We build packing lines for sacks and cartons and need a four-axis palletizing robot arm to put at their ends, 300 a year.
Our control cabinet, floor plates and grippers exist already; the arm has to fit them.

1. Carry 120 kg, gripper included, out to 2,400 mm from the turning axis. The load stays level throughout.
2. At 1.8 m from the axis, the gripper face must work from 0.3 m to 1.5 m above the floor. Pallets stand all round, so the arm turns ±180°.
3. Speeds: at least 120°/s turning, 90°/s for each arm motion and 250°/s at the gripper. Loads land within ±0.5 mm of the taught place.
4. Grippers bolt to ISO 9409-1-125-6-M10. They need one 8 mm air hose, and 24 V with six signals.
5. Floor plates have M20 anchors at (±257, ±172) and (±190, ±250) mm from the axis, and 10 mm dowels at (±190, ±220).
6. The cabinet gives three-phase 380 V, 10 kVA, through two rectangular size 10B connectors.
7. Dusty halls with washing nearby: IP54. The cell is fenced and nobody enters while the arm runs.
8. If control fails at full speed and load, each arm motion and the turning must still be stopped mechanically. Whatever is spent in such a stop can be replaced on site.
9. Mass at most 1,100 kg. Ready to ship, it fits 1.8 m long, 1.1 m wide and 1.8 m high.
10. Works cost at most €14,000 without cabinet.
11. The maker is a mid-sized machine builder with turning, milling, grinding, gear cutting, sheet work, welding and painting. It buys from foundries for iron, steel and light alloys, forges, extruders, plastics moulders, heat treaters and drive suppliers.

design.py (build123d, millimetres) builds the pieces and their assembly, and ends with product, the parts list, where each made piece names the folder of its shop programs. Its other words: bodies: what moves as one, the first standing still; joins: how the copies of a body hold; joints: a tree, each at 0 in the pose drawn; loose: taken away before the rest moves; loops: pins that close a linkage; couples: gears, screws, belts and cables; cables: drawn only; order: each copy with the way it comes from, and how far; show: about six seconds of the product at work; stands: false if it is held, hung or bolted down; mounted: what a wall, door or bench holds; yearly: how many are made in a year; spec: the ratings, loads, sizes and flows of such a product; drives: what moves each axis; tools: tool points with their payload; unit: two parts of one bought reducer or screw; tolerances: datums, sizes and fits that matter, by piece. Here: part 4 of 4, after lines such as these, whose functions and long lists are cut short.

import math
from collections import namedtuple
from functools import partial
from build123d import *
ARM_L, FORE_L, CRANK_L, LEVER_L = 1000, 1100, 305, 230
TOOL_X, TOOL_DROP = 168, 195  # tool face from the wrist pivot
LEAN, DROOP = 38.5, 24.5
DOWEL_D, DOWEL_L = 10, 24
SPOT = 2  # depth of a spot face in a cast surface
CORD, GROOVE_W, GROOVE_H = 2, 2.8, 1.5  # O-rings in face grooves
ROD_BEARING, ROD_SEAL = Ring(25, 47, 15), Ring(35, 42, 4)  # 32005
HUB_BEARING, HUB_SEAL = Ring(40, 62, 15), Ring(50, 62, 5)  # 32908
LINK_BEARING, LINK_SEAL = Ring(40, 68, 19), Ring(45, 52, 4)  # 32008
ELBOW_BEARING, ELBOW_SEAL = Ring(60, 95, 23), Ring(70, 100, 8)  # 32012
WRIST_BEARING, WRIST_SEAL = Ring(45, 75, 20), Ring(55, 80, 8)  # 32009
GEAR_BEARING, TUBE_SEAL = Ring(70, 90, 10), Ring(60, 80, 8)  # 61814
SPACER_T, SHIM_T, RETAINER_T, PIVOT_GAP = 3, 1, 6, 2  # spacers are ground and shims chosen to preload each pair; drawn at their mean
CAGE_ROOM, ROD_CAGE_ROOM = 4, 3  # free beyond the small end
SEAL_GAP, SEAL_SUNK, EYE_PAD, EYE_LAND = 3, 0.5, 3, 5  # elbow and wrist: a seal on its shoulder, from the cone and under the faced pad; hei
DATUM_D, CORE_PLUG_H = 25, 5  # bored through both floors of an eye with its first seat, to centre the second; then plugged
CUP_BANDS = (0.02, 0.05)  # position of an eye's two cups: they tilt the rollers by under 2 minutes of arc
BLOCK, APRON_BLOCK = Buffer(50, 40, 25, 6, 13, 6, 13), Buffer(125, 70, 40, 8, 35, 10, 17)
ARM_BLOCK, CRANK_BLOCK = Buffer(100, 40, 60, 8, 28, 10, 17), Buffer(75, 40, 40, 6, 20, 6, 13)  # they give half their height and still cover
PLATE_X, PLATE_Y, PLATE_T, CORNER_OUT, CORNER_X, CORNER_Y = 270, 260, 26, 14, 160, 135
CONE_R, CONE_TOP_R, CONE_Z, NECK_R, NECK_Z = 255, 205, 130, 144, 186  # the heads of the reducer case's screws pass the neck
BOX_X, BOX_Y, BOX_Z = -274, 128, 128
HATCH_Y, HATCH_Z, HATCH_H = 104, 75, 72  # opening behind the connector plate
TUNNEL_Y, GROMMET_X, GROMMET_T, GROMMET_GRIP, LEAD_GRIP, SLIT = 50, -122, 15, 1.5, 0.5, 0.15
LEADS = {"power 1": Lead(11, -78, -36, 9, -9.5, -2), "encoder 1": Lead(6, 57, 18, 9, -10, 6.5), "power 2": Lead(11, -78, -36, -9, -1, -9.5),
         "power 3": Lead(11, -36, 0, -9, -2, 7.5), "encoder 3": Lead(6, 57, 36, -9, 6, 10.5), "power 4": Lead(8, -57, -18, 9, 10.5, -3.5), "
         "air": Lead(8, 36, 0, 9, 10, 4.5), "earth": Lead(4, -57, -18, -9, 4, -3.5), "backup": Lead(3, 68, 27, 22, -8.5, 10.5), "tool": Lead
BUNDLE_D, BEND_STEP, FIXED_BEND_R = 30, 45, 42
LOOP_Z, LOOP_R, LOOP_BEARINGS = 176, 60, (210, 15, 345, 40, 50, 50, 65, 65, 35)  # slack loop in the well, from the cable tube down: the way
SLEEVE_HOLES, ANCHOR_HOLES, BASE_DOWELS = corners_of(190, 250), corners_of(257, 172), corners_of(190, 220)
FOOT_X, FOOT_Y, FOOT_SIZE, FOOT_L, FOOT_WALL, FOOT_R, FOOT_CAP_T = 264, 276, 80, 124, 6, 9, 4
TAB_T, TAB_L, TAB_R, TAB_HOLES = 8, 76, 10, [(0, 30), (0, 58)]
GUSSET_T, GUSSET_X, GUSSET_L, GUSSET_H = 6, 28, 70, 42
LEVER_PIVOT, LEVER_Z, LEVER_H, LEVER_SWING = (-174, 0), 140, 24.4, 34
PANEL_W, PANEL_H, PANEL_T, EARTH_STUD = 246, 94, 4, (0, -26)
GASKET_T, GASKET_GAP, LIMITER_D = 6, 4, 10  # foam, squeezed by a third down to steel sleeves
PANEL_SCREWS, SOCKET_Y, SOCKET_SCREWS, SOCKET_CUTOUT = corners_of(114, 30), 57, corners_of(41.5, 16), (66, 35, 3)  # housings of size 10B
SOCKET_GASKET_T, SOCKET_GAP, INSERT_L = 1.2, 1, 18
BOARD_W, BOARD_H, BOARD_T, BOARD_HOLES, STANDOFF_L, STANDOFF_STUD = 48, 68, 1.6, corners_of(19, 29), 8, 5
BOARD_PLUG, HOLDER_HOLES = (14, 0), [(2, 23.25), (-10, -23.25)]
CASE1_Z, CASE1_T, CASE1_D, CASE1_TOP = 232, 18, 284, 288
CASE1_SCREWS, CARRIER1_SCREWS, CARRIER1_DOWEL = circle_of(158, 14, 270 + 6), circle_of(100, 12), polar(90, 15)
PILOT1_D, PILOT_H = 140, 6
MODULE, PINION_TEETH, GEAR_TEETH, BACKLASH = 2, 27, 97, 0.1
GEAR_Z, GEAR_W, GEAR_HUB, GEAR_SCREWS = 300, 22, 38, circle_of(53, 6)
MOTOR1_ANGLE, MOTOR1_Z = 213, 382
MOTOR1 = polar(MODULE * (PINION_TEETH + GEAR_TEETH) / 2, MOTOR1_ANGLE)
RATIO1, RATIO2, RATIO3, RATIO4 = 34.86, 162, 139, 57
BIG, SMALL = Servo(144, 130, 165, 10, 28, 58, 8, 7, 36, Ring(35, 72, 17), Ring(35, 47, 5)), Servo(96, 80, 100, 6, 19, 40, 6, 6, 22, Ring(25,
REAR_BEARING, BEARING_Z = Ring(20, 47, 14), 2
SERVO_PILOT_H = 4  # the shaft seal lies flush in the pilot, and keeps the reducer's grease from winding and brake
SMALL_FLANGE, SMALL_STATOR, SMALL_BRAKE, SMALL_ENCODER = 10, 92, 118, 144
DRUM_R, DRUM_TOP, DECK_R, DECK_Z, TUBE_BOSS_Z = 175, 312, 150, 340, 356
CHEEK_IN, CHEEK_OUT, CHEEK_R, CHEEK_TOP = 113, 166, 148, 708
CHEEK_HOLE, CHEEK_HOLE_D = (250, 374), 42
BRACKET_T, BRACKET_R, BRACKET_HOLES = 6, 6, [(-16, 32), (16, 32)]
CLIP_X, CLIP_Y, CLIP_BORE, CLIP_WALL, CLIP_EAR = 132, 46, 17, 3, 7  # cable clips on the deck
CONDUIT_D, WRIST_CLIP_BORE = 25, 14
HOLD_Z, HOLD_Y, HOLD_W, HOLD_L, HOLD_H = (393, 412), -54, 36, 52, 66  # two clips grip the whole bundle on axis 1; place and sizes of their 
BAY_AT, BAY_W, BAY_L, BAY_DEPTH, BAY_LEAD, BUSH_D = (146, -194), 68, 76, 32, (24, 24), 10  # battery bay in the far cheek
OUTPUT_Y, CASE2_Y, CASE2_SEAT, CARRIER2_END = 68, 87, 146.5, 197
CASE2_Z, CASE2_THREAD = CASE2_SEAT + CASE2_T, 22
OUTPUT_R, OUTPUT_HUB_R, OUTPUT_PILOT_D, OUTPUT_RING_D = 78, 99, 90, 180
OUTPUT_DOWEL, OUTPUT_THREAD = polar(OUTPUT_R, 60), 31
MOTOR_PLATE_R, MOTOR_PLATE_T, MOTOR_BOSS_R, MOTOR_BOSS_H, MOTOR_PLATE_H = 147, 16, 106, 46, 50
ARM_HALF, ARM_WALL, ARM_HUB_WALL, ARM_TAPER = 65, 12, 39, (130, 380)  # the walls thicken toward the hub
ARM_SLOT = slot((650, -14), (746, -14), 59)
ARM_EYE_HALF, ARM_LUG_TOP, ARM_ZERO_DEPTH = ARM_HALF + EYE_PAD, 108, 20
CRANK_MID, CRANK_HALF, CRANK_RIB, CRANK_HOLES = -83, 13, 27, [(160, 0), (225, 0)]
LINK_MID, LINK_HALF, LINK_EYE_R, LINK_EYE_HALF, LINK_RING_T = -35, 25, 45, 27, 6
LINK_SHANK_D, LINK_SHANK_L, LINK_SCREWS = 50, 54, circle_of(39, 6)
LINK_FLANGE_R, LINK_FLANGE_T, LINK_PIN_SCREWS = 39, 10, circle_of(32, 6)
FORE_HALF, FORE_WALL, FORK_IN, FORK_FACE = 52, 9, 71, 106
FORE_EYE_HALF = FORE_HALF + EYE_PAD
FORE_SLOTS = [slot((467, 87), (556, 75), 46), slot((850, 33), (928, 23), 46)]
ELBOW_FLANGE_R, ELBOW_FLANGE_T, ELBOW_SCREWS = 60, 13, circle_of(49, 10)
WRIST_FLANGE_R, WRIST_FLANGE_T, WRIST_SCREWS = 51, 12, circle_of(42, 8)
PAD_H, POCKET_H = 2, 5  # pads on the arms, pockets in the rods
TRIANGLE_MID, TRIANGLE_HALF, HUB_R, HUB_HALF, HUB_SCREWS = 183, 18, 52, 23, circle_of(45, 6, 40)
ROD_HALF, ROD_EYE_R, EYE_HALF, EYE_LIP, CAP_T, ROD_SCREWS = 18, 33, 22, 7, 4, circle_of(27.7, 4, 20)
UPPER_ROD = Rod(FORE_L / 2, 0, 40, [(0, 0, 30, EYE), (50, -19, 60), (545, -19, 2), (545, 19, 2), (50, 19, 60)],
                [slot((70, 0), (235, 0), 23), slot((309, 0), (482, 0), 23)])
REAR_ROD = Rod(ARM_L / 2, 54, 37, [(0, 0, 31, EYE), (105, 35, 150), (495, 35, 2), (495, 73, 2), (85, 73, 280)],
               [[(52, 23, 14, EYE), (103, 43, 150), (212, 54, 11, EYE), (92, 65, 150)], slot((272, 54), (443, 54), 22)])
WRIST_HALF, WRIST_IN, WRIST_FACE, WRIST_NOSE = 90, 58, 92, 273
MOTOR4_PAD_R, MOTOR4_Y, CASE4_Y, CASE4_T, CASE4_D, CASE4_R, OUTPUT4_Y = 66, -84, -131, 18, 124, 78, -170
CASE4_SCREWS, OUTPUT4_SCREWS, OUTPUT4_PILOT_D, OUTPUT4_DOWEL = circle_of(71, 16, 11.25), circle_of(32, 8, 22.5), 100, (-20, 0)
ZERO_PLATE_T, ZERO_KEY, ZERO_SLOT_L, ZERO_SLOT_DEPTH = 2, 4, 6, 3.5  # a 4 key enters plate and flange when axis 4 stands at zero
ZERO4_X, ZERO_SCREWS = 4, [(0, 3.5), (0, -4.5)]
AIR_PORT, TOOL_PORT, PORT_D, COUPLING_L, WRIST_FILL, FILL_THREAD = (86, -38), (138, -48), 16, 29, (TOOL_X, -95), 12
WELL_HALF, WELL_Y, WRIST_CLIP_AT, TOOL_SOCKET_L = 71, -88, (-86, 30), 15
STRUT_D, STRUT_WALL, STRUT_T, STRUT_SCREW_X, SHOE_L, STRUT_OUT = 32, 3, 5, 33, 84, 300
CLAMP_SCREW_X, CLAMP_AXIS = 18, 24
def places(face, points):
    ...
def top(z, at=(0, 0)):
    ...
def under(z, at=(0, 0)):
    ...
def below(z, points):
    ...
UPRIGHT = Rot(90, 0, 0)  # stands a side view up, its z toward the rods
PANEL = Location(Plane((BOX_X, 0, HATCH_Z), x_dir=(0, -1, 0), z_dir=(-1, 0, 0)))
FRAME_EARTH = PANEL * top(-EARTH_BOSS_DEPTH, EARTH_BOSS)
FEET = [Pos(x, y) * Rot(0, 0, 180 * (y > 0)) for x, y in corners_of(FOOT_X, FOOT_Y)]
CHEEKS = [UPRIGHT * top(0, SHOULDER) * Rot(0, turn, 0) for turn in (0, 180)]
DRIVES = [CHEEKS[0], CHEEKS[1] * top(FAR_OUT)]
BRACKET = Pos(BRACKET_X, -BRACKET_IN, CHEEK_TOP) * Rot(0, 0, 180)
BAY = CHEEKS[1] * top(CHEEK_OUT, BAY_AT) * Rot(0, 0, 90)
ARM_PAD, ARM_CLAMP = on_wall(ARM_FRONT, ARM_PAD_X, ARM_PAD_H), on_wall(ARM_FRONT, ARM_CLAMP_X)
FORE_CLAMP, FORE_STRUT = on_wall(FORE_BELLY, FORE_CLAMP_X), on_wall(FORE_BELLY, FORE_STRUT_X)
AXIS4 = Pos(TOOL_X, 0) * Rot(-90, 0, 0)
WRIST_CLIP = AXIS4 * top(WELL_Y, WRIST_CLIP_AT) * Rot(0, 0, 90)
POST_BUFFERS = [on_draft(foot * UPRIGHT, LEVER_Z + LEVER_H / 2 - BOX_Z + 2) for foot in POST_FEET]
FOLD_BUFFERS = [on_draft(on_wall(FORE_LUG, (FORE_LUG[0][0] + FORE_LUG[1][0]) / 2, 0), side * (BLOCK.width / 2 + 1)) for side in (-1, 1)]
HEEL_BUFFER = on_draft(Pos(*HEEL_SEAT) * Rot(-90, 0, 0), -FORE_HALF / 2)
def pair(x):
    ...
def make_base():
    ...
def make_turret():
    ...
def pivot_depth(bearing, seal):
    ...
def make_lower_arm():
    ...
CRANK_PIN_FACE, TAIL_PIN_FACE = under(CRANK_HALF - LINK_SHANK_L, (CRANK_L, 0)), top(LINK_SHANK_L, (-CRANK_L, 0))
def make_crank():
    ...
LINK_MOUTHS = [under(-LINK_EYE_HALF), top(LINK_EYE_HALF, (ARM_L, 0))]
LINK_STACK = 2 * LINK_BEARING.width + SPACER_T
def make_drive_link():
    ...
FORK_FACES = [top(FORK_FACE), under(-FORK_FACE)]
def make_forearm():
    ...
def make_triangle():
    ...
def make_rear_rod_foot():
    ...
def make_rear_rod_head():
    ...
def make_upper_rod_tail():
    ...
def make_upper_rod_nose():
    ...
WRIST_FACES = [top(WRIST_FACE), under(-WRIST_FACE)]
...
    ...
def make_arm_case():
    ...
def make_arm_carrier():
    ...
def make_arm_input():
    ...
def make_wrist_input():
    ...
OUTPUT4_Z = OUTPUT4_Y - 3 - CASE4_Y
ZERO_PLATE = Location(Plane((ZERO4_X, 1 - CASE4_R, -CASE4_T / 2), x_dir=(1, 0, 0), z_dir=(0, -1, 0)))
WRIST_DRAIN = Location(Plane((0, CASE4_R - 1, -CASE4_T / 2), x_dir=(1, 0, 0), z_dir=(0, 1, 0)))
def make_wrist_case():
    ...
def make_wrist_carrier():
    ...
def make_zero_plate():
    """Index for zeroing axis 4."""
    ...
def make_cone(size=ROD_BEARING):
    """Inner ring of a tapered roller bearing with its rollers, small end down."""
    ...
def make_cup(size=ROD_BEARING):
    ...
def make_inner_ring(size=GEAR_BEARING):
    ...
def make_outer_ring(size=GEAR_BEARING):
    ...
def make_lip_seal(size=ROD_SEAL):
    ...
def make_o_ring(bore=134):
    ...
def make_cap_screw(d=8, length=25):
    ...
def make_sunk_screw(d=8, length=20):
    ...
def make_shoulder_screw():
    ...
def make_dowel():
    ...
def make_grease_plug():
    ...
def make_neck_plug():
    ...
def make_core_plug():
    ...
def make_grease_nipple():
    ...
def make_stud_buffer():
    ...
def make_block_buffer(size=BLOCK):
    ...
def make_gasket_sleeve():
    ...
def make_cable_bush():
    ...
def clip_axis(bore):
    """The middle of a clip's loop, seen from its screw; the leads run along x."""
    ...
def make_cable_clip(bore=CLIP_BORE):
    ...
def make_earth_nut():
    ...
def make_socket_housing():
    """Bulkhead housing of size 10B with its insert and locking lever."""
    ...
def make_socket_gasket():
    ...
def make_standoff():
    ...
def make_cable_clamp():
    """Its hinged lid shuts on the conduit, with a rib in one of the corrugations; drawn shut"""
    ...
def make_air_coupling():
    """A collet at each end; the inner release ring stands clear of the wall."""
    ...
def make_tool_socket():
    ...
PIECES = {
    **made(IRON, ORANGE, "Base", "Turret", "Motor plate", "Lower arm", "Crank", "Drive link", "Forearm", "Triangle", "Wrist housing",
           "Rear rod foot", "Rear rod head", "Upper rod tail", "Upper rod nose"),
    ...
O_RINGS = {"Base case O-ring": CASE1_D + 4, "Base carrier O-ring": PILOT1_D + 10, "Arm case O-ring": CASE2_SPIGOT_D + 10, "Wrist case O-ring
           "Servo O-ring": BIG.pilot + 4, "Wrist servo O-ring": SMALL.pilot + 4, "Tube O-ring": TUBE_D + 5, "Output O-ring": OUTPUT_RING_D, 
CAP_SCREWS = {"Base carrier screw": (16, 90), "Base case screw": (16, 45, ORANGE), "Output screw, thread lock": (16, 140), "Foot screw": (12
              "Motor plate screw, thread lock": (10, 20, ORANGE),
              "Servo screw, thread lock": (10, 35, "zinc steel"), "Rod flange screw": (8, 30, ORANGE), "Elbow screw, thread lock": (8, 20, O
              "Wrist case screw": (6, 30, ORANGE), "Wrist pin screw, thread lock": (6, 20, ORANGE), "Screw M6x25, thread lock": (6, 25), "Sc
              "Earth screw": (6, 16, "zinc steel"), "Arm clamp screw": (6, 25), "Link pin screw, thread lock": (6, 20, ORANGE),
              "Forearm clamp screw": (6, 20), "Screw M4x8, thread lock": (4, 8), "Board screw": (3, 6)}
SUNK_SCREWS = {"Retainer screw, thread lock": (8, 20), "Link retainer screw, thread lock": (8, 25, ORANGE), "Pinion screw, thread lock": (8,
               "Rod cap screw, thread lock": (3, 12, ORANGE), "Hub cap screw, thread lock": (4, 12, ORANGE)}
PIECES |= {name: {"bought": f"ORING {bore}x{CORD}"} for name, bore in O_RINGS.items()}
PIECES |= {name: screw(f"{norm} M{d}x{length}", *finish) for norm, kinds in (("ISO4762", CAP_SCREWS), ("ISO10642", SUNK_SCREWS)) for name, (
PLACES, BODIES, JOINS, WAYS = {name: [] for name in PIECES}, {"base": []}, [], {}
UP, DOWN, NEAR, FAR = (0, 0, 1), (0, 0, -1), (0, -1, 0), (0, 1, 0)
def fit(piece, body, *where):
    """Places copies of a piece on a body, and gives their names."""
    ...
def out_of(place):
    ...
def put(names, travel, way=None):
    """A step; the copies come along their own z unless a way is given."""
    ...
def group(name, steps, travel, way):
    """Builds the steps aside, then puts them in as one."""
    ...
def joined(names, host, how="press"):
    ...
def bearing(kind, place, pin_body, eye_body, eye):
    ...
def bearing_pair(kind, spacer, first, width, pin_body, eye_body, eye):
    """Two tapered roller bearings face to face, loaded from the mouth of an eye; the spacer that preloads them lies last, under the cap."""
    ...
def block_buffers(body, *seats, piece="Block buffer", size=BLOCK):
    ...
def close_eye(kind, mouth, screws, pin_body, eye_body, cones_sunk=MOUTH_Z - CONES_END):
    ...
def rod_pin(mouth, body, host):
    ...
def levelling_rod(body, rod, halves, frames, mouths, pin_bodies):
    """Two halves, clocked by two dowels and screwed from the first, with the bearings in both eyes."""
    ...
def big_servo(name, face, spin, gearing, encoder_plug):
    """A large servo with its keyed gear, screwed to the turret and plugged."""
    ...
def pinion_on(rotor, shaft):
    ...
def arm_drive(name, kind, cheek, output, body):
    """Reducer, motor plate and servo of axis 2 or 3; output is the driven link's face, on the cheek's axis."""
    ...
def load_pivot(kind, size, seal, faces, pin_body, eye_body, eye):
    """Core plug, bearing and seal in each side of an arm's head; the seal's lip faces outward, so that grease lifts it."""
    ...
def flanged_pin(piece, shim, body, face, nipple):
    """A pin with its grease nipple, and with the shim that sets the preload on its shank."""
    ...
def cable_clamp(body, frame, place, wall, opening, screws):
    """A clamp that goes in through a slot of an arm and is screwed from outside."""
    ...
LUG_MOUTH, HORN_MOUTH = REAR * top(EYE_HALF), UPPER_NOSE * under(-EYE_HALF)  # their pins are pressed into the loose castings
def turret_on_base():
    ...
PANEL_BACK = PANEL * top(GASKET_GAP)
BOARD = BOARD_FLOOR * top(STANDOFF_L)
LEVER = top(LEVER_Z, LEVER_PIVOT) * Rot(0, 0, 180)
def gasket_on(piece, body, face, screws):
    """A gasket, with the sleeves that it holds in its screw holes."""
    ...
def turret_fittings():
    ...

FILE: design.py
def base_fittings():
    steps = [put(joined(fit("Guide sleeve", "base", *places(top(PLATE_T - SPOT), SLEEVE_HOLES)), "Base-1"), 60)]
    for k, foot in enumerate(FEET, 1):
        tube = foot * Pos(0, -TAB_T, FOOT_SIZE / 2) * UPRIGHT
        gussets = [foot * Pos(x - GUSSET_T / 2, 0, PLATE_T + TAB_T) * Location(Plane.YZ) for x, _ in pair(GUSSET_X)]
        welding = [put(fit("Foot tube", "base", tube), 0), put(joined(fit("Foot cap", "base", tube * top(FOOT_L)), f"Foot tube-{k}", "weld"), 20),  # MAG seams
                   put(joined(fit("Foot tab", "base", foot * Pos(0, -TAB_T, PLATE_T)), f"Foot tube-{k}", "weld"), 20, out_of(tube * under(0))),
                   put(joined(fit("Foot gusset", "base", *gussets), f"Foot tab-{k}", "weld"), 60, UP)]
        steps += [*group(f"foot {k}", welding, 100, UP), put(fit("Foot screw", "base", *places(foot * top(PLATE_T + TAB_T), TAB_HOLES)), 80)]
    front = PANEL_BACK * top(PANEL_T)
    sockets = places(front, pair(SOCKET_Y))
    wiring = [put(fit("Connector plate", "base", PANEL_BACK), 0), put(fit("Socket gasket", "base", *sockets), 30),
              put(fit("Signal socket", "base", sockets[0]) + fit("Power socket", "base", sockets[1]), 40),
              put(fit("Screw M4x8, thread lock", "base", *(p for socket in sockets for p in places(socket * top(4), SOCKET_SCREWS))), 50),
              put(fit("Earth screw", "base", PANEL_BACK * under(0, EARTH_STUD)), 40), put(fit("Earth nut", "base", front * Pos(*EARTH_STUD)), 40)]
    return [*steps, put(joined(fit("Harness grommet", "base", PANEL * top(BOX_X - GROMMET_X)), "Base-1"), 160), put(fit("Earth screw", "base", FRAME_EARTH), 90),
            *gasket_on("Gasket", "base", PANEL, PANEL_SCREWS), *group("connector panel", wiring, 70, out_of(PANEL)),
            put(fit("Screw M6x16", "base", *places(front, PANEL_SCREWS)), 60),
            *({"put": fit("Stud buffer", "base", face), "path": [list(Plane(face).z_dir * 22), [-60, 0, 0]]} for face in POST_BUFFERS)]


def link_pin(mouth, face, body):
    """The pin slides in through its casting and the link's eye; retainer and second seal close the eye from behind."""
    pin = face * under(-LINK_SHANK_L)
    return [put(fit("Link pin", body, pin), 130, out_of(mouth)), put(fit("Link pin screw, thread lock", body, *(pin * p for p in below(LINK_BACK + 6.5, LINK_PIN_SCREWS))), 40),
            put(fit("Link retainer", body, pin * top(LINK_END)), 30), put(fit("Link retainer screw, thread lock", body, pin * top(LINK_END + LINK_RETAINER[2][1])), 40),
            put(joined(fit("Link seal", "drive link", mouth * under(LINK_SEAL.width + 1 - 2 * LINK_EYE_HALF)), "Drive link-1"), 20)]


def arms():
    mouths = [LINK * mouth for mouth in LINK_MOUTHS]
    link = [put(fit("Drive link", "drive link", LINK), 0)]
    for k, (mouth, body) in enumerate(zip(mouths, ("crank", "forearm")), 1):
        link += [*bearing_pair("Link", "Cup spacer", mouth * top(-LINK_STACK - 2), LINK_BEARING.width, body, "drive link", "Drive link-1"),
                 put(fit("Link ring", "drive link", mouth), 20), put(fit("Hub cap screw, thread lock", "drive link", *places(mouth * top(LINK_RING_T), LINK_SCREWS)), 20),
                 put(joined(fit("Hub seal", "drive link", mouth * under(LINK_RING_T)), f"Link ring-{k}"), 20, out_of(mouth))]
    crank = [put(fit("Crank", "crank", CRANK), 0), *group("drive link", link, 80, NEAR), *link_pin(mouths[0], CRANK * CRANK_PIN_FACE, "crank")]
    lower = [put(fit("Lower arm", "lower arm", ARM), 0), *block_buffers("lower arm", ARM * HEEL_BUFFER), *cable_clamp("lower arm", ARM, ARM_CLAMP, ARM_WALL, ARM_SLOT, "Arm clamp screw"),
             *load_pivot("Elbow", ELBOW_BEARING, ELBOW_SEAL, [FORE * top(ARM_EYE_HALF), FORE * under(-ARM_EYE_HALF)], "forearm", "lower arm", "Lower arm-1")]
    fore = [put(fit("Forearm", "forearm", FORE), 0), *block_buffers("forearm", *(FORE * face for face in FOLD_BUFFERS)),
            *cable_clamp("forearm", FORE, FORE_CLAMP, FORE_WALL, FORE_SLOTS[1], "Forearm clamp screw"),
            *load_pivot("Wrist", WRIST_BEARING, WRIST_SEAL, [WRIST * top(FORE_EYE_HALF), WRIST * under(-FORE_EYE_HALF)], "wrist", "forearm", "Forearm-1")]
    steps = [put(fit("Stop bracket", "turret", BRACKET), 100), put(fit("Screw M8x20, thread lock", "turret", *places(BRACKET * top(BRACKET_T), BRACKET_HOLES)), 90),
             *group("crank", crank, 400, UP), *group("lower arm", lower, 400, UP),
             *arm_drive("shoulder", "Arm", DRIVES[0], ARM * top(OUTPUT_Y), "lower arm"), *arm_drive("elbow", "Crank", DRIVES[1], CRANK * under(-CRANK_HALF), "crank"),
             *group("forearm", fore, 300, UP)]
    for pin, face, nipple in zip(("Elbow shaft", "Elbow pin"), FORK_FACES, ELBOW_NIPPLES):
        steps += [*flanged_pin(pin, "Elbow shim", "forearm", FORE * face, nipple),
                  put(fit("Elbow screw, thread lock", "forearm", *places(FORE * face * top(SHIM_T + ELBOW_FLANGE_T - 8.5), ELBOW_SCREWS)), 110)]
    return [*steps, *link_pin(mouths[1], FORE * TAIL_PIN_FACE, "forearm")]


MOTOR4, CASE4, TOOL = (WRIST * AXIS4 * top(y) for y in (MOTOR4_Y, CASE4_Y, -TOOL_DROP))


def wrist():
    unit = fit("Wrist servo stator", "wrist", MOTOR4) + fit("Wrist servo rotor", "flange rotor", MOTOR4) + fit("Wrist servo brake", "wrist", MOTOR4) + fit("Wrist servo encoder", "wrist", MOTOR4)
    unit += fit("Wrist servo front bearing", "wrist", MOTOR4 * top(BEARING_Z)) + fit("Wrist servo rear bearing", "wrist", MOTOR4 * top(SMALL_STATOR + BEARING_Z))
    unit += fit("Wrist servo shaft seal", "wrist", MOTOR4 * top(-SERVO_PILOT_H))
    servo = [put(unit, 0), put(fit("Wrist servo O-ring", "wrist", MOTOR4 * under(GROOVE_H - CORD / 2)), 50), put(fit("Wrist servo key", "flange rotor", MOTOR4 * key_place(SMALL)), 50),
             put(fit("Wrist reducer input gear", "flange rotor", MOTOR4), 40, DOWN), put(fit("Screw M6x25, thread lock", "flange rotor", MOTOR4 * under(-SMALL.reach - 10)), 60)]
    reducer = fit("Wrist reducer case", "wrist", CASE4) + fit("Wrist reducer carrier", "flange", CASE4) + fit("Wrist reducer main bearing", "wrist", *(CASE4 * top(z) for z in MAIN4_Z))
    casting = [put(fit("Wrist housing", "wrist", WRIST), 0), rod_pin(HORN_MOUTH, "wrist", "Wrist housing-1"), put(fit("Wrist clip", "wrist", WRIST * WRIST_CLIP), 60),
               put(fit("Screw M6x10, thread lock", "wrist", WRIST * WRIST_CLIP * top(1)), 60)]
    bench = [put(reducer, 0), put(fit("Wrist case O-ring", "wrist", CASE4 * top(CORD / 2 - GROOVE_H)), 40),
             put(joined(fit("Dowel", "flange", CASE4 * under(OUTPUT4_Z + DOWEL_L / 2, OUTPUT4_DOWEL)), reducer[1]), 30), *group("wrist casting", casting, 60, UP),
             put(fit("Wrist case screw", "wrist", *(CASE4 * p for p in below(-CASE4_T, CASE4_SCREWS))), 60), *group("wrist servo", servo, 80, UP),
             put(fit("Screw M6x25, thread lock", "wrist", *places(MOTOR4 * top(SMALL_FLANGE), servo_screws(SMALL))), 170),
             put(fit("Wrist plug", "wrist", *(MOTOR4 * socket for socket in WRIST_SOCKETS)), 30), put(fit("Tool flange", "flange", TOOL), 30, DOWN),
             put(fit("Screw M8x20, thread lock", "flange", *(TOOL * p for p in below(8 + 8.5, OUTPUT4_SCREWS))), 50), put(fit("Zero plate", "wrist", CASE4 * ZERO_PLATE), 40),
             put(fit("Screw M4x8, thread lock", "wrist", *places(CASE4 * ZERO_PLATE * top(ZERO_PLATE_T), ZERO_SCREWS)), 40), put(fit("Grease plug", "wrist", CASE4 * WRIST_DRAIN), 40),
             put(fit("Grease plug", "wrist", WRIST * under(-WRIST_HALF, WRIST_FILL)), 40), put(fit("Air coupling", "wrist", WRIST * under(-WRIST_HALF, AIR_PORT)), 40),
             put(fit("Tool socket", "wrist", WRIST * under(-WRIST_HALF, TOOL_PORT)), 40)]
    steps = group("wrist", bench, 200, (1, 0, 0))
    for face in WRIST_FACES:
        steps += [*flanged_pin("Wrist pin", "Wrist shim", "wrist", WRIST * face, WRIST_PIN_NIPPLE),
                  put(fit("Wrist pin screw, thread lock", "wrist", *places(WRIST * face * top(SHIM_T + WRIST_FLANGE_T - 6.5), WRIST_SCREWS)), 50)]
    return steps


def levelling():
    hub, front, rear = TRIANGLE * top(HUB_HALF), UPPER * under(-EYE_HALF), REAR_HEAD * under(-EYE_HALF)
    rib = hub * top(COLLAR_L + HUB_BEARING.width - HUB_MOUTH_Z)
    inner, (cone, cup) = (bearing("Hub", place, "forearm", "triangle", "Triangle-1") for place in (rib * under(0), rib * top(SPACER_T)))
    triangle = [put(fit("Triangle", "triangle", TRIANGLE), 0), rod_pin(front, "triangle", "Triangle-1"), rod_pin(rear, "triangle", "Triangle-1"), put([cup], 60), put(inner, 60),
                put(joined(fit("Hub seal", "triangle", TRIANGLE * top(-HUB_HALF)), "Triangle-1"), 60, FAR)]
    return [*levelling_rod("upper rod", UPPER_ROD, ("Upper rod nose", "Upper rod tail"), (UPPER_NOSE, UPPER), (HORN_MOUTH, front), ("wrist", "triangle")),
            *close_eye("Rod", HORN_MOUTH, ROD_SCREWS, "wrist", "upper rod"), *group("triangle", triangle, 120, NEAR), put(fit("Hub spacer", "forearm", rib), 60), put([cone], 60),
            *close_eye("Hub", hub, HUB_SCREWS, "forearm", "triangle", HUB_MOUTH_Z - STACK_END), *close_eye("Rod", front, ROD_SCREWS, "triangle", "upper rod"),
            *levelling_rod("rear rod", REAR_ROD, ("Rear rod foot", "Rear rod head"), (REAR, REAR_HEAD), (LUG_MOUTH, rear), ("turret", "triangle")),
            *close_eye("Rod", LUG_MOUTH, ROD_SCREWS, "turret", "rear rod"), *close_eye("Rod", rear, ROD_SCREWS, "triangle", "rear rod")]


def transport_strut():
    """It props the folded arms in transit, and is slid out sideways before the robot runs."""
    welding = [put(fit("Strut tube", "strut", STRUT), 0),
               *(put(joined(fit("Strut shoe", "strut", shoe), "Strut tube-1", "weld"), 20, out_of(shoe * under(0))) for shoe in STRUT_SHOES)]  # MAG fillets
    # the four screws clamp the shoes in transit and are tightened home when the strut is out; drawn slackened
    heads = [put(fit("Screw M6x16", body, *places(end * top(0.2), pair(STRUT_SCREW_X))), 30) for body, end in zip(("lower arm", "forearm"), STRUT_ENDS)]
    return [*heads, *group("strut", welding, STRUT_OUT, NEAR)]


SERVOS = [top(MOTOR1_Z, MOTOR1), *(drive * top(CASE2_Z + MOTOR_PLATE_H) for drive in DRIVES)]
ORDER = [*turret_on_base(), *base_fittings(), *turret_fittings(),
         *big_servo("base", SERVOS[0], MOTOR1_ANGLE, pinion_on, "Signal angle plug"), *arms(), *wrist(), *levelling(), *transport_strut()]



INSERT_X, INSERT_ROW = BOX_X - GASKET_GAP - PANEL_T + INSERT_L, 15
BOW_Z = HOLD_Z[1] + 8  # the leads part above the upper clip


def run(body, frame, *points):
    """Cable points in a frame: (x, y, z), or with a direction (x, y, z, dx, dy, dz)."""
    return [(body, (frame * Pos(*p[:3])).position, (frame * Pos(*p[3:])).position - frame.position if p[3:] else None) for p in points]


def cable(d, *runs, finish="black rubber"):
    points = [point for part in runs for point in part]
    through = []
    for k, (body, at, way) in enumerate(points):
        if way is None:
            way = sum(((b[1] - a[1]).normalized() for a, b in zip(points[max(k - 1, 0):k + 1], points[max(k, 1):k + 2])), Vector())
        through.append([body, [round(v, 2) for v in at], [round(v, 4) for v in way.normalized()]])
    return {"d": d, "finish": finish, "through": through}


def bent(start, bearings, radius, turn=BEND_STEP):
    """Frames along a run that follows z and bends by one step toward each bearing, without twist; a negative turn traces it backward."""
    frames = [start]
    for way in bearings:
        frames.append(frames[-1] * Rot(0, 0, way) * Pos(radius, 0) * Rot(0, turn, 0) * Pos(-radius, 0) * Rot(0, 0, -way))
    return frames


def along(body, frames, at=(0, 0)):
    return [point for frame in frames for point in run(body, frame, (*at, 0, *UP))]


def bow(start, to):
    """Half a circle on the turret, from a frame to a point beside it."""
    x, y, _ = (start.inverse() * Pos(*to)).position
    return along("turret", bent(start, [math.degrees(math.atan2(y, x))] * (180 // BEND_STEP), math.hypot(x, y) / 2)[1:])


def in_bundle(name):
    return top(BOW_Z, LEADS[name][-2:])


def from_base(name, *runs, **finish):
    """From the back of a socket through the grommet, round the slack loop, up the cable tube and through the clips on axis 1, and on."""
    d, socket, lane, row, x, y = LEADS[name]
    tunnel = [(INSERT_X, socket, HATCH_Z + min(row, INSERT_ROW), 1, 0, 0), *((face, lane, HATCH_Z + row, 1, 0, 0) for face in (GROMMET_X - GROMMET_T - 2, GROMMET_X + 2))]
    loop = bent(top(LOOP_Z), LOOP_BEARINGS, LOOP_R, -BEND_STEP)[::-1]
    return cable(d, run("base", top(0), *tunnel), along("base", loop, (x, y)), along("turret", [top(HOLD_Z[0] - 8), top(BOW_Z)], (x, y)), *runs, **finish)


def clipped(name, side, dy, dz, bore=CLIP_BORE):
    """Over in a bow, down and through one of the clips on the deck, off its axis by dy and dz; without a name it starts at the clip."""
    clip = Pos(CLIP_X - 8, side * CLIP_Y + dy, DECK_Z + clip_axis(bore).position.Z + dz) * Rot(0, 90, 0)
    foot = bent(clip, [180] * (90 // BEND_STEP), FIXED_BEND_R - dz, -BEND_STEP)[:0:-1]
    lead_up = [*bow(in_bundle(name), foot[0].position), *along("turret", foot)] if name else []
    return [*lead_up, *along("turret", [clip, clip * top(16)])]


def to_cheek(side, dx, dz):
    x, z = CHEEK_HOLE[0] + dx, CHEEK_HOLE[1] + dz
    return run("turret", top(0), (x - 30, side * 69, z - 3, 1, side * 0.6, 0.15), (x, side * CHEEK_IN, z, 0, side, 0), (x, side * (CHEEK_OUT + 8), z, 0, side, 0))


def through_arms(name=None, across=0.0, z=0.0):
    """The conduit's way through the three pivot axes, so that its length hardly changes with the pose; a lead lies in it off its middle."""
    def stations(body, frame, *rows):
        return [point for x, y, heading in rows for point in run(body, frame * Pos(x, y) * Rot(0, 0, heading), (0, across, z, 1, 0, 0))]

    arm_clamp, fore_clamp = (place * top(-PAD_H - wall - 0.2 - CLAMP_AXIS) * Rot(-90, 0, 0) for place, wall in ((ARM * ARM_CLAMP, ARM_WALL), (FORE * FORE_CLAMP, FORE_WALL)))
    return [*clipped(name, 0, -z, across, CONDUIT_D), *stations("turret", UPRIGHT, (218, 440, 88)), *stations("lower arm", ARM, (160, -14, -14), (340, -62, -10)),
            *stations("lower arm", arm_clamp, (0, 0, 0)), *stations("lower arm", ARM, (700, -30, 12), (890, -2, 20)),
            *stations("forearm", FORE, (14, 44, 80), (135, 142, -2), (300, 92, -19), (520, 36, -8)), *stations("forearm", fore_clamp, (0, 0, 0)),
            *stations("forearm", FORE, (FORE_L - 45, 4, -2))]


def wrist_clipped(dy, dz):
    """From the wrist axis in a bow to the clip on the housing's floor, off its axis by dy and dz."""
    return [*run("wrist", WRIST, (56 - dy, -42 + dz, -dy)), *run("wrist", WRIST * WRIST_CLIP * clip_axis(WRIST_CLIP_BORE), (-6, dy, dz, 1, 0, 0), (5, dy, dz, 1, 0, 0))]


POWER1_DROP = (12, -84)
POWER_END, ENCODER_END = (36, 0, 24, -1, 0, 0), (0, 0, 64, 0, 0, -1)

CABLES = [
    from_base("power 1", bow(in_bundle("power 1"), POWER1_DROP), bow(under(BOW_Z, POWER1_DROP), (SERVOS[0] * POWER_SOCKET * Pos(*POWER_END[:3])).position),
              run("turret", SERVOS[0] * POWER_SOCKET, POWER_END)),
    from_base("encoder 1", run("turret", top(0), (-14, -14, 470), (-22, -24, 560), (-34, -70, 610), (-37, -126, 610, *NEAR)), run("turret", SERVOS[0] * ENCODER_SOCKET, POWER_END)),
    from_base("power 2", clipped("power 2", -1, 0, 3.2), to_cheek(-1, 4, 7), run("turret", SERVOS[1] * POWER_SOCKET, POWER_END)),
    from_base("encoder 2", clipped("encoder 2", -1, 0, -5.6), to_cheek(-1, -6, -6), run("turret", SERVOS[1], (14, -170, 185)), run("turret", SERVOS[1] * ENCODER_SOCKET, ENCODER_END)),
    from_base("power 3", clipped("power 3", 1, 0, 3.2), to_cheek(1, 4, 7), run("turret", SERVOS[2] * POWER_SOCKET, POWER_END)),
    from_base("encoder 3", clipped("encoder 3", 1, 0, -5.6), to_cheek(1, -6, -6), run("turret", SERVOS[2], (-14, -170, 185)), run("turret", SERVOS[2] * ENCODER_SOCKET, ENCODER_END)),
    from_base("power 4", through_arms("power 4", 0, 4.2), wrist_clipped(-3, 0), run("wrist", WRIST, (107, -48, -63, 0, 1, 0), (102, 45, -64), (111, 104, -66), (145, 132, -68, 1, 0, 0)),
              run("wrist", MOTOR4 * WRIST_SOCKETS[1], (0, 0, 26, *DOWN))),
    from_base("encoder 4", through_arms("encoder 4", 6, 0), wrist_clipped(3.2, 2.4), run("wrist", WRIST, (102, -50, -56, 0, 1, 0), (102, 16, -66), (100, 60, -78), (102, 96, -77), (124, 120, -73, 1, 0, 0.2)),
              run("wrist", MOTOR4 * WRIST_SOCKETS[0], (0, 0, 26, *DOWN))),
    from_base("tool", through_arms("tool", -5.5, 0), wrist_clipped(2.8, -3.4), run("wrist", WRIST, (116, -68, -55, 1, 1, 0), (*TOOL_PORT, TOOL_SOCKET_L - WRIST_HALF - 4, *DOWN))),
    from_base("air", through_arms("air", 0, -4.2), run("wrist", WRIST, (48, -24, -6), (*AIR_PORT, -50, *DOWN), (*AIR_PORT, COUPLING_L - WRIST_HALF - 16, *DOWN))),
    cable(CONDUIT_D, through_arms(), finish="black plastic"),
    from_base("backup", bow(in_bundle("backup"), (90, 58)), run("turret", top(0), (88, 84, 384, *FAR)),
              run("turret", BAY, (*BAY_LEAD, CHEEK_IN - CHEEK_OUT, *UP), (*BAY_LEAD, -12, *UP)),
              run("turret", BOARD, (*BOARD_PLUG, 12, *DOWN), (*BOARD_PLUG, BOARD_T, *DOWN))),
    cable(4, run("base", top(0), (INSERT_X, -27, HATCH_Z - INSERT_ROW, 1, 0, 0)), run("base", PANEL_BACK, (*EARTH_STUD, -14, *UP), (*EARTH_STUD, -6, *UP)), finish="green plastic"),
    cable(4, run("base", top(0), (INSERT_X, -87, HATCH_Z - INSERT_ROW, 1, 0, 0)), run("base", FRAME_EARTH, (0, 0, 6, *DOWN)), finish="green plastic"),
    from_base("earth", clipped("earth", -1, 6, -2.9), to_cheek(-1, 8, -8),
              run("turret", SERVOS[1], (42, -150, 90), (32, -128, 190), (-14, -166, 226), (-58, -120, 228), (-30, -82, 226), (-25, -54, 226, 1, 0.6, 0)),
              finish="light grey plastic"),
]

if __name__ == "__main__":
    def copies(piece, shape):
        return [place * shape for place in PLACES[piece]]

    def screws(piece):
        return copies(piece, make_cap_screw(*CAP_SCREWS[piece][:2]) if piece in CAP_SCREWS else make_sunk_screw(*SUNK_SCREWS[piece][:2]))

    def o_rings(piece):
        return copies(piece, make_o_ring(O_RINGS[piece]))

    assembly = Compound(children=[
        *copies("Base", make_base()),  # Base
        *copies("Turret", make_turret()),  # Turret
        *copies("Motor plate", make_motor_plate()),  # Motor plate
        *copies("Lower arm", make_lower_arm()),  # Lower arm
        *copies("Crank", make_crank()),  # Crank
        *copies("Drive link", make_drive_link()),  # Drive link
        *copies("Forearm", make_forearm()),  # Forearm
        *copies("Triangle", make_triangle()),  # Triangle
        *copies("Wrist housing", make_wrist_housing()),  # Wrist housing
        *copies("Rear rod foot", make_rear_rod_foot()),  # Rear rod foot
        *copies("Rear rod head", make_rear_rod_head()),  # Rear rod head
        *copies("Upper rod tail", make_upper_rod_tail()),  # Upper rod tail
        *copies("Upper rod nose", make_upper_rod_nose()),  # Upper rod nose
        *copies("Rod pin", make_rod_pin()),  # Rod pin
        *copies("Link pin", make_link_pin()),  # Link pin
        *copies("Elbow shaft", make_elbow_shaft()),  # Elbow shaft
        *copies("Elbow pin", make_elbow_pin()),  # Elbow pin
        *copies("Wrist pin", make_wrist_pin()),  # Wrist pin
        *copies("Tool flange", make_tool_flange()),  # Tool flange
        *copies("Rod cap", make_rod_cap()),  # Rod cap
        *copies("Hub cap", make_hub_cap()),  # Hub cap
        *copies("Link ring", make_link_ring()),  # Link ring
        *copies("Link retainer", make_link_retainer()),  # Link retainer
        *copies("Rod retainer", make_rod_retainer()),  # Rod retainer
        *copies("Hub retainer", make_hub_retainer()),  # Hub retainer
        *copies("Rod spacer", make_rod_spacer()),  # Rod spacer
        *copies("Hub spacer", make_hub_spacer()),  # Hub spacer
        *copies("Cable tube", make_cable_tube()),  # Cable tube
        *copies("Guide sleeve", make_guide_sleeve()),  # Guide sleeve
        *copies("Centre gear", make_centre_gear()),  # Centre gear
        *copies("Pinion", make_pinion()),  # Pinion
        *copies("Foot tab", make_foot_tab()),  # Foot tab
        *copies("Foot tube", make_foot_tube()),  # Foot tube
        *copies("Foot cap", make_foot_cap()),  # Foot cap
        *copies("Stop bracket", make_stop_bracket()),  # Stop bracket
        *copies("Harness bracket", make_harness_bracket()),  # Harness bracket
        *copies("Tube liner", make_tube_liner()),  # Tube liner
        *copies("Connector plate", make_connector_plate()),  # Connector plate
        *copies("Strut shoe", make_strut_shoe()),  # Strut shoe
        *copies("Strut tube", make_strut_tube()),  # Strut tube
        *copies("Zero plate", make_zero_plate()),  # Zero plate
        *copies("Stop lever", make_stop_lever()),  # Stop lever
        *copies("Stop dog", make_stop_dog()),  # Stop dog
        *copies("Gasket", make_gasket()),  # Gasket
        *copies("Battery gasket", make_battery_gasket()),  # Battery gasket
        *copies("Battery cover", make_battery_cover()),  # Battery cover
        *copies("Foot gusset", make_foot_gusset()),  # Foot gusset
        *copies("Cup spacer", make_cup_spacer()),  # Cup spacer
        *copies("Harness grommet", make_harness_grommet()),  # Harness grommet
        *copies("Battery board", make_battery_board()),  # Battery board
        *copies("Servo stator", make_big_stator()),  # Servo stator
        *copies("Servo rotor", make_big_rotor()),  # Servo rotor
        *copies("Servo brake", make_big_brake()),  # Servo brake
        *copies("Servo encoder", make_big_encoder()),  # Servo encoder
        *copies("Servo front bearing", make_unit_bearing(BIG.bearing)),  # Servo front bearing
        *copies("Servo rear bearing", make_unit_bearing(REAR_BEARING)),  # Servo rear bearing
        *copies("Servo shaft seal", make_lip_seal(BIG.seal)),  # Servo shaft seal
        *copies("Wrist servo stator", make_small_stator()),  # Wrist servo stator
        *copies("Wrist servo rotor", make_small_rotor()),  # Wrist servo rotor
        *copies("Wrist servo brake", make_small_brake()),  # Wrist servo brake
        *copies("Wrist servo encoder", make_small_encoder()),  # Wrist servo encoder
        *copies("Wrist servo front bearing", make_unit_bearing(SMALL.bearing)),  # Wrist servo front bearing
        *copies("Wrist servo rear bearing", make_unit_bearing(REAR_BEARING)),  # Wrist servo rear bearing
        *copies("Wrist servo shaft seal", make_lip_seal(SMALL.seal)),  # Wrist servo shaft seal
        *copies("Base reducer case", make_base_case()),  # Base reducer case
        *copies("Base reducer carrier", make_base_carrier()),  # Base reducer carrier
        *copies("Base reducer sun", make_base_sun()),  # Base reducer sun
        *copies("Base reducer main bearing", make_unit_bearing(MAIN1)),  # Base reducer main bearing
        *copies("Arm reducer case", make_arm_case()),  # Arm reducer case
        *copies("Arm reducer carrier", make_arm_carrier()),  # Arm reducer carrier
        *copies("Arm reducer input gear", make_arm_input()),  # Arm reducer input gear
        *copies("Arm reducer main bearing", make_unit_bearing(MAIN2)),  # Arm reducer main bearing
        *copies("Crank reducer case", make_arm_case()),  # Crank reducer case
        *copies("Crank reducer carrier", make_arm_carrier()),  # Crank reducer carrier
        *copies("Crank reducer input gear", make_arm_input()),  # Crank reducer input gear
        *copies("Crank reducer main bearing", make_unit_bearing(MAIN2)),  # Crank reducer main bearing
        *copies("Wrist reducer case", make_wrist_case()),  # Wrist reducer case
        *copies("Wrist reducer carrier", make_wrist_carrier()),  # Wrist reducer carrier
        *copies("Wrist reducer input gear", make_wrist_input()),  # Wrist reducer input gear
        *copies("Wrist reducer main bearing", make_unit_bearing(MAIN4)),  # Wrist reducer main bearing
        *copies("Rod bearing cone", make_cone(ROD_BEARING)),  # Rod bearing cone
        *copies("Rod bearing cup", make_cup(ROD_BEARING)),  # Rod bearing cup
        *copies("Hub bearing cone", make_cone(HUB_BEARING)),  # Hub bearing cone
        *copies("Hub bearing cup", make_cup(HUB_BEARING)),  # Hub bearing cup
        *copies("Link bearing cone", make_cone(LINK_BEARING)),  # Link bearing cone
        *copies("Link bearing cup", make_cup(LINK_BEARING)),  # Link bearing cup
        *copies("Elbow bearing cone", make_cone(ELBOW_BEARING)),  # Elbow bearing cone
        *copies("Elbow bearing cup", make_cup(ELBOW_BEARING)),  # Elbow bearing cup
        *copies("Wrist bearing cone", make_cone(WRIST_BEARING)),  # Wrist bearing cone
        *copies("Wrist bearing cup", make_cup(WRIST_BEARING)),  # Wrist bearing cup
        *copies("Gear bearing inner ring", make_inner_ring(GEAR_BEARING)),  # Gear bearing inner ring
        *copies("Gear bearing outer ring", make_outer_ring(GEAR_BEARING)),  # Gear bearing outer ring
        *copies("Rod seal", make_lip_seal(ROD_SEAL)),  # Rod seal
        *copies("Hub seal", make_lip_seal(HUB_SEAL)),  # Hub seal
        *copies("Link seal", make_lip_seal(LINK_SEAL)),  # Link seal
        *copies("Elbow seal", make_lip_seal(ELBOW_SEAL)),  # Elbow seal
        *copies("Wrist seal", make_lip_seal(WRIST_SEAL)),  # Wrist seal
        *copies("Tube seal", make_lip_seal(TUBE_SEAL)),  # Tube seal
        *copies("Elbow shim", make_elbow_shim()),  # Elbow shim
        *copies("Wrist shim", make_wrist_shim()),  # Wrist shim
        *copies("Servo key", make_key(BIG)),  # Servo key
        *copies("Wrist servo key", make_key(SMALL)),  # Wrist servo key
        *copies("Power socket", make_socket_housing()),  # Power socket
        *copies("Signal socket", make_socket_housing()),  # Signal socket
        *copies("Socket gasket", make_socket_gasket()),  # Socket gasket
        *copies("Power plug", make_angle_plug()),  # Power plug
        *copies("Signal angle plug", make_angle_plug()),  # Signal angle plug
        *copies("Board standoff", make_standoff()),  # Board standoff
        *copies("Lever screw", make_shoulder_screw()),  # Lever screw
        *copies("Encoder plug", make_encoder_plug()),  # Encoder plug
        *copies("Wrist plug", make_wrist_plug()),  # Wrist plug
        *copies("Grease plug", make_grease_plug()),  # Grease plug
        *copies("Stud buffer", make_stud_buffer()),  # Stud buffer
        *copies("Block buffer", make_block_buffer(BLOCK)),  # Block buffer
        *copies("Apron buffer", make_block_buffer(APRON_BLOCK)),  # Apron buffer
        *copies("Arm buffer", make_block_buffer(ARM_BLOCK)),  # Arm buffer
        *copies("Crank buffer", make_block_buffer(CRANK_BLOCK)),  # Crank buffer
        *copies("Core plug", make_core_plug()),  # Core plug
        *copies("Neck plug", make_neck_plug()),  # Neck plug
        *copies("Grease nipple", make_grease_nipple()),  # Grease nipple
        *copies("Gasket sleeve", make_gasket_sleeve()),  # Gasket sleeve
        *copies("Cable clip", make_cable_clip()),  # Cable clip
        *copies("Conduit clip", make_cable_clip(CONDUIT_D)),  # Conduit clip
        *copies("Harness clip", make_cable_clip(BUNDLE_D)),  # Harness clip
        *copies("Wrist clip", make_cable_clip(WRIST_CLIP_BORE)),  # Wrist clip
        *copies("Cable bush", make_cable_bush()),  # Cable bush
        *copies("Cable clamp", make_cable_clamp()),  # Cable clamp
        *copies("Air coupling", make_air_coupling()),  # Air coupling
        *copies("Tool socket", make_tool_socket()),  # Tool socket
        *copies("Dowel", make_dowel()),  # Dowel
        *o_rings("Base case O-ring"),  # Base case O-ring
        *o_rings("Base carrier O-ring"),  # Base carrier O-ring
        *o_rings("Arm case O-ring"),  # Arm case O-ring
        *o_rings("Wrist case O-ring"),  # Wrist case O-ring
        *o_rings("Servo O-ring"),  # Servo O-ring
        *o_rings("Wrist servo O-ring"),  # Wrist servo O-ring
        *o_rings("Tube O-ring"),  # Tube O-ring
        *o_rings("Output O-ring"),  # Output O-ring
        *o_rings("Inlet O-ring"),  # Inlet O-ring
        *screws("Base carrier screw"),  # Base carrier screw
        *screws("Base case screw"),  # Base case screw
        *screws("Output screw, thread lock"),  # Output screw, thread lock
        *screws("Foot screw"),  # Foot screw
        *screws("Arm case screw"),  # Arm case screw
        *screws("Motor plate screw, thread lock"),  # Motor plate screw, thread lock
        *screws("Link pin screw, thread lock"),  # Link pin screw, thread lock
        *screws("Servo screw, thread lock"),  # Servo screw, thread lock
        *screws("Rod flange screw"),  # Rod flange screw
        *screws("Elbow screw, thread lock"),  # Elbow screw, thread lock
        *screws("Screw M8x25, thread lock"),  # Screw M8x25, thread lock
        *screws("Screw M8x20, thread lock"),  # Screw M8x20, thread lock
        *screws("Wrist case screw"),  # Wrist case screw
        *screws("Wrist pin screw, thread lock"),  # Wrist pin screw, thread lock
        *screws("Screw M6x25, thread lock"),  # Screw M6x25, thread lock
        *screws("Screw M6x16"),  # Screw M6x16
        *screws("Screw M6x10, thread lock"),  # Screw M6x10, thread lock
        *screws("Earth screw"),  # Earth screw
        *copies("Earth nut", make_earth_nut()),  # Earth nut
        *screws("Arm clamp screw"),  # Arm clamp screw
        *screws("Forearm clamp screw"),  # Forearm clamp screw
        *screws("Screw M4x8, thread lock"),  # Screw M4x8, thread lock
        *screws("Board screw"),  # Board screw
        *screws("Retainer screw, thread lock"),  # Retainer screw, thread lock
        *screws("Link retainer screw, thread lock"),  # Link retainer screw, thread lock
        *screws("Pinion screw, thread lock"),  # Pinion screw, thread lock
        *screws("Dog screw, thread lock"),  # Dog screw, thread lock
        *screws("Rod cap screw, thread lock"),  # Rod cap screw, thread lock
        *screws("Hub cap screw, thread lock"),  # Hub cap screw, thread lock
    ])


def hinge(name, on, moves, place, axis=FAR, **more):
    return {"name": name, "type": "hinge", "on": on, "moves": moves, "at": list(place.position), "axis": list(axis), **more}


def pose(base, lean, droop, flange, seconds):
    """A move to angles as the controller counts them: lower arm forward of upright, forearm below level."""
    return {"move": {"base": base, "shoulder": lean + LEAN, "elbow": droop - DROOP, "flange": flange}, "seconds": seconds}


def in_line(x, d, z, band):
    """The two bores of a pivot at x, either side of the middle plane, held to the datum bore."""
    return [{"at": [x + d / 2, 0, side * z], "position": band} for side in (-1, 1)]


def eye_fits(x, half, bearing, seal, side):
    """An eye's cups are held to its datum bore and its own pad on that side; the cup that is bored with the arm turned over has the wider band."""
    shoulder = half - pivot_depth(bearing, seal)
    datums = [[x + (seal.od + EYE_LAND) / 2, 0, side * half], [x + DATUM_D / 2, 0, side * (shoulder - CAGE_ROOM - 2)]]
    cups = [{"at": [x + bearing.seat / 2, 0, way * (shoulder + 5)], "position": band} for way, band in zip((side, -side), CUP_BANDS)]
    return {"general": "ISO 2768-mK", "datums": datums, "features": cups}


def output_fits(face, side, pilot=OUTPUT_PILOT_D, pin=OUTPUT_DOWEL):
    """A reducer's output goes into its register and onto its dowel at once, so both are held to close positions."""
    register, dowel = [pilot / 2, 0, face - 2 * side], [pin[0], side * pin[1], face - 5 * side]
    return {"general": "ISO 2768-mK", "datums": [[pilot / 2 + 10, 0, face], register],
            "features": [{"at": register, "size": "H7", "position": 0.03}, {"at": dowel, "size": "H7", "position": 0.04}]}


# close bands tie features at one end of an arm only; from end to end the long bed holds 0.25, which the linkage takes up
ARM_FITS = output_fits(OUTPUT_Y, 1)
FORE_FITS = eye_fits(FORE_L, FORE_EYE_HALF, WRIST_BEARING, WRIST_SEAL, -1)
WRIST_FITS = {"general": "ISO 2768-mK", "datums": [[WRIST_FLANGE_R - 3, 0, WRIST_FACE], [WRIST_SEAL.bore / 2, 0, WRIST_FACE - 10]], "features": in_line(0, WRIST_SEAL.bore, WRIST_FACE - 10, 0.03)}

product = {
    "name": "Four-axis palletizing robot arm, 120 kg, 2400 mm",
    "yearly": 300,
    "pieces": PIECES,
    "bodies": BODIES,
    "joins": JOINS,
    "joints": [
        hinge("base", "base", "turret", top(CASE1_Z), UP, range=[-180, 180]),
        hinge("shoulder", "turret", "lower arm", CHEEKS[0] * top(CHEEK_IN), range=[-40 + LEAN, 85 + LEAN]),
        # the controller also keeps the angle between the arms within 26 and 150, so -20 needs a lean under 40 and 120 one over 56; stated for one lean
        hinge("elbow", "turret", "crank", CHEEKS[1] * top(CHEEK_IN), range=[-20 - DROOP, 120 - DROOP], after={"shoulder": 56 + LEAN}),
        hinge("elbow pivot", "lower arm", "forearm", FORE),  # buffers touch at 25 and 151 between the arms
        hinge("wrist pivot", "forearm", "wrist", WRIST),
        hinge("flange", "wrist", "flange", CASE4, UP, range=[-360, 360]),
        hinge("link pivot", "crank", "drive link", LINK),
        hinge("triangle pivot", "forearm", "triangle", TRIANGLE),
        hinge("rear rod pivot", "turret", "rear rod", REAR),
        hinge("upper rod pivot", "triangle", "upper rod", UPPER),
        hinge("centre gear", "turret", "centre gear", top(GEAR_Z), UP),
        hinge("base rotor", "turret", "base rotor", SERVOS[0], UP),
        hinge("shoulder rotor", "turret", "shoulder rotor", SERVOS[1]),
        hinge("elbow rotor", "turret", "elbow rotor", SERVOS[2]),
        hinge("flange rotor", "wrist", "flange rotor", MOTOR4, UP),
        hinge("stop lever", "base", "stop lever", LEVER, UP, range=[-LEVER_SWING, LEVER_SWING], holds_by="load"),  # the turret's dog swings it
        # clamped by four screws, which are slackened before it is carried away
        {"name": "strut", "type": "slide", "on": "lower arm", "moves": "strut", "at": list(STRUT.position), "axis": list(NEAR), "range": [0, STRUT_OUT], "loose": True},
    ],
    "loops": [{"between": [a, b], "at": list(place.position), "axis": list(FAR)}
              for a, b, place in (("drive link", "forearm", LINK * Pos(ARM_L, 0)), ("rear rod", "triangle", REAR_HEAD), ("upper rod", "wrist", UPPER_NOSE))],
    "couples": [
        {"follows": "centre gear", "drive": "base", "ratio": -RATIO1, "between": ["Base reducer sun-1", "Base reducer carrier-1"], "unit": True},  # the case turns
        {"follows": "base rotor", "drive": "centre gear", "ratio": -GEAR_TEETH / PINION_TEETH, "between": ["Pinion-1", "Centre gear-1"]},
        {"follows": "shoulder rotor", "drive": "shoulder", "ratio": RATIO2, "between": ["Arm reducer input gear-1", "Arm reducer carrier-1"], "unit": True},
        {"follows": "elbow rotor", "drive": "elbow", "ratio": RATIO3, "between": ["Crank reducer input gear-1", "Crank reducer carrier-1"], "unit": True},
        {"follows": "flange rotor", "drive": "flange", "ratio": RATIO4, "between": ["Wrist reducer input gear-1", "Wrist reducer carrier-1"], "unit": True},
    ],
    "drives": [
        {"joint": "base", "by": ["Servo stator-1", "Servo rotor-1"], "rated": 1960, "peak": 4900, "speed": 140, "brake": True},
        {"joint": "shoulder", "by": ["Servo stator-2", "Servo rotor-2"], "rated": 3580, "peak": 9310, "speed": 110, "brake": True},  # 26 N m at 85 %; the reducer limits the peak
        {"joint": "elbow", "by": ["Servo stator-3", "Servo rotor-3"], "rated": 3070, "peak": 8270, "speed": 120, "brake": True},  # 26 and 70 N m at 85 %
        {"joint": "flange", "by": ["Wrist servo stator-1", "Wrist servo rotor-1"], "rated": 230, "peak": 690, "speed": 300, "brake": True},
    ],
    "tools": [{"on": "Tool flange-1", "at": list(TOOL.position), "payload_kg": 120}],
    # Rails, all from the cabinet (three-phase 380 V, 10 kVA), which holds the drives and the two-channel stop circuit that cuts their torque and drops the brakes:
    #   400 V motor phases and earth: drives 1 to 3 (11 A, 30 A peak) and drive 4 (3.5 A, 10 A peak), by the power socket
    #   24 V brakes: four outputs of 1.2 A, by the power socket
    #   5 V encoders: four inputs of 0.2 A with the winding thermistors, by the signal socket; 3.6 V backup, 0.2 mA, from the battery board
    #   24 V for the gripper's valves and sensors: 2 A and six signals, by the signal socket and the tool socket on the wrist
    # Cables, as listed: power with brake, then encoder, for each of axes 1, 2, 3 and 4; the gripper's lead and air hose; the corrugated conduit round the four leads in the arms;
    # the backup lead, bridged to the encoder pairs in the signal socket;
    # the earths of the connector plate and of the base, each on bare metal under a ring lug; the screen earth of axis 2. The lugs are not drawn
    # All leads are robot cable rated for 360 degrees of twist a metre, and lie free for 0.68 to 0.8 m, from the grommet to the clips on axis 1: 270 degrees a metre at most.
    "cables": CABLES,
    "order": ORDER,  # the connector panel and the battery cover go on for good only after the harness is pulled in
    "show": [{"move": {"strut": STRUT_OUT}, "seconds": 0.4}, pose(-45, 20, 25, 0, 1.3), pose(-45, 48, 62, 45, 0.8), pose(-45, 15, 15, 45, 0.8), pose(60, 25, 5, -135, 1.4), pose(60, 45, 40, -135, 0.8),
             pose(60, 10, 10, -90, 0.7), pose(0, -LEAN, DROOP, 0, 1.1), {"move": {"strut": 0}, "seconds": 0.4}],
    "tolerances": {"Base": output_fits(NECK_Z, 1, PILOT1_D, CARRIER1_DOWEL), "Crank": output_fits(-CRANK_HALF, -1), "Lower arm": ARM_FITS, "Forearm": FORE_FITS, "Wrist housing": WRIST_FITS},
    "stands": False,
    "mounted": ["Base-1"],
    "spec": {"grams": 930000, "volts": 380, "watts": 10000, "ip": 54, "mates": [["Tool flange-1", "PCD 125"]]},
}
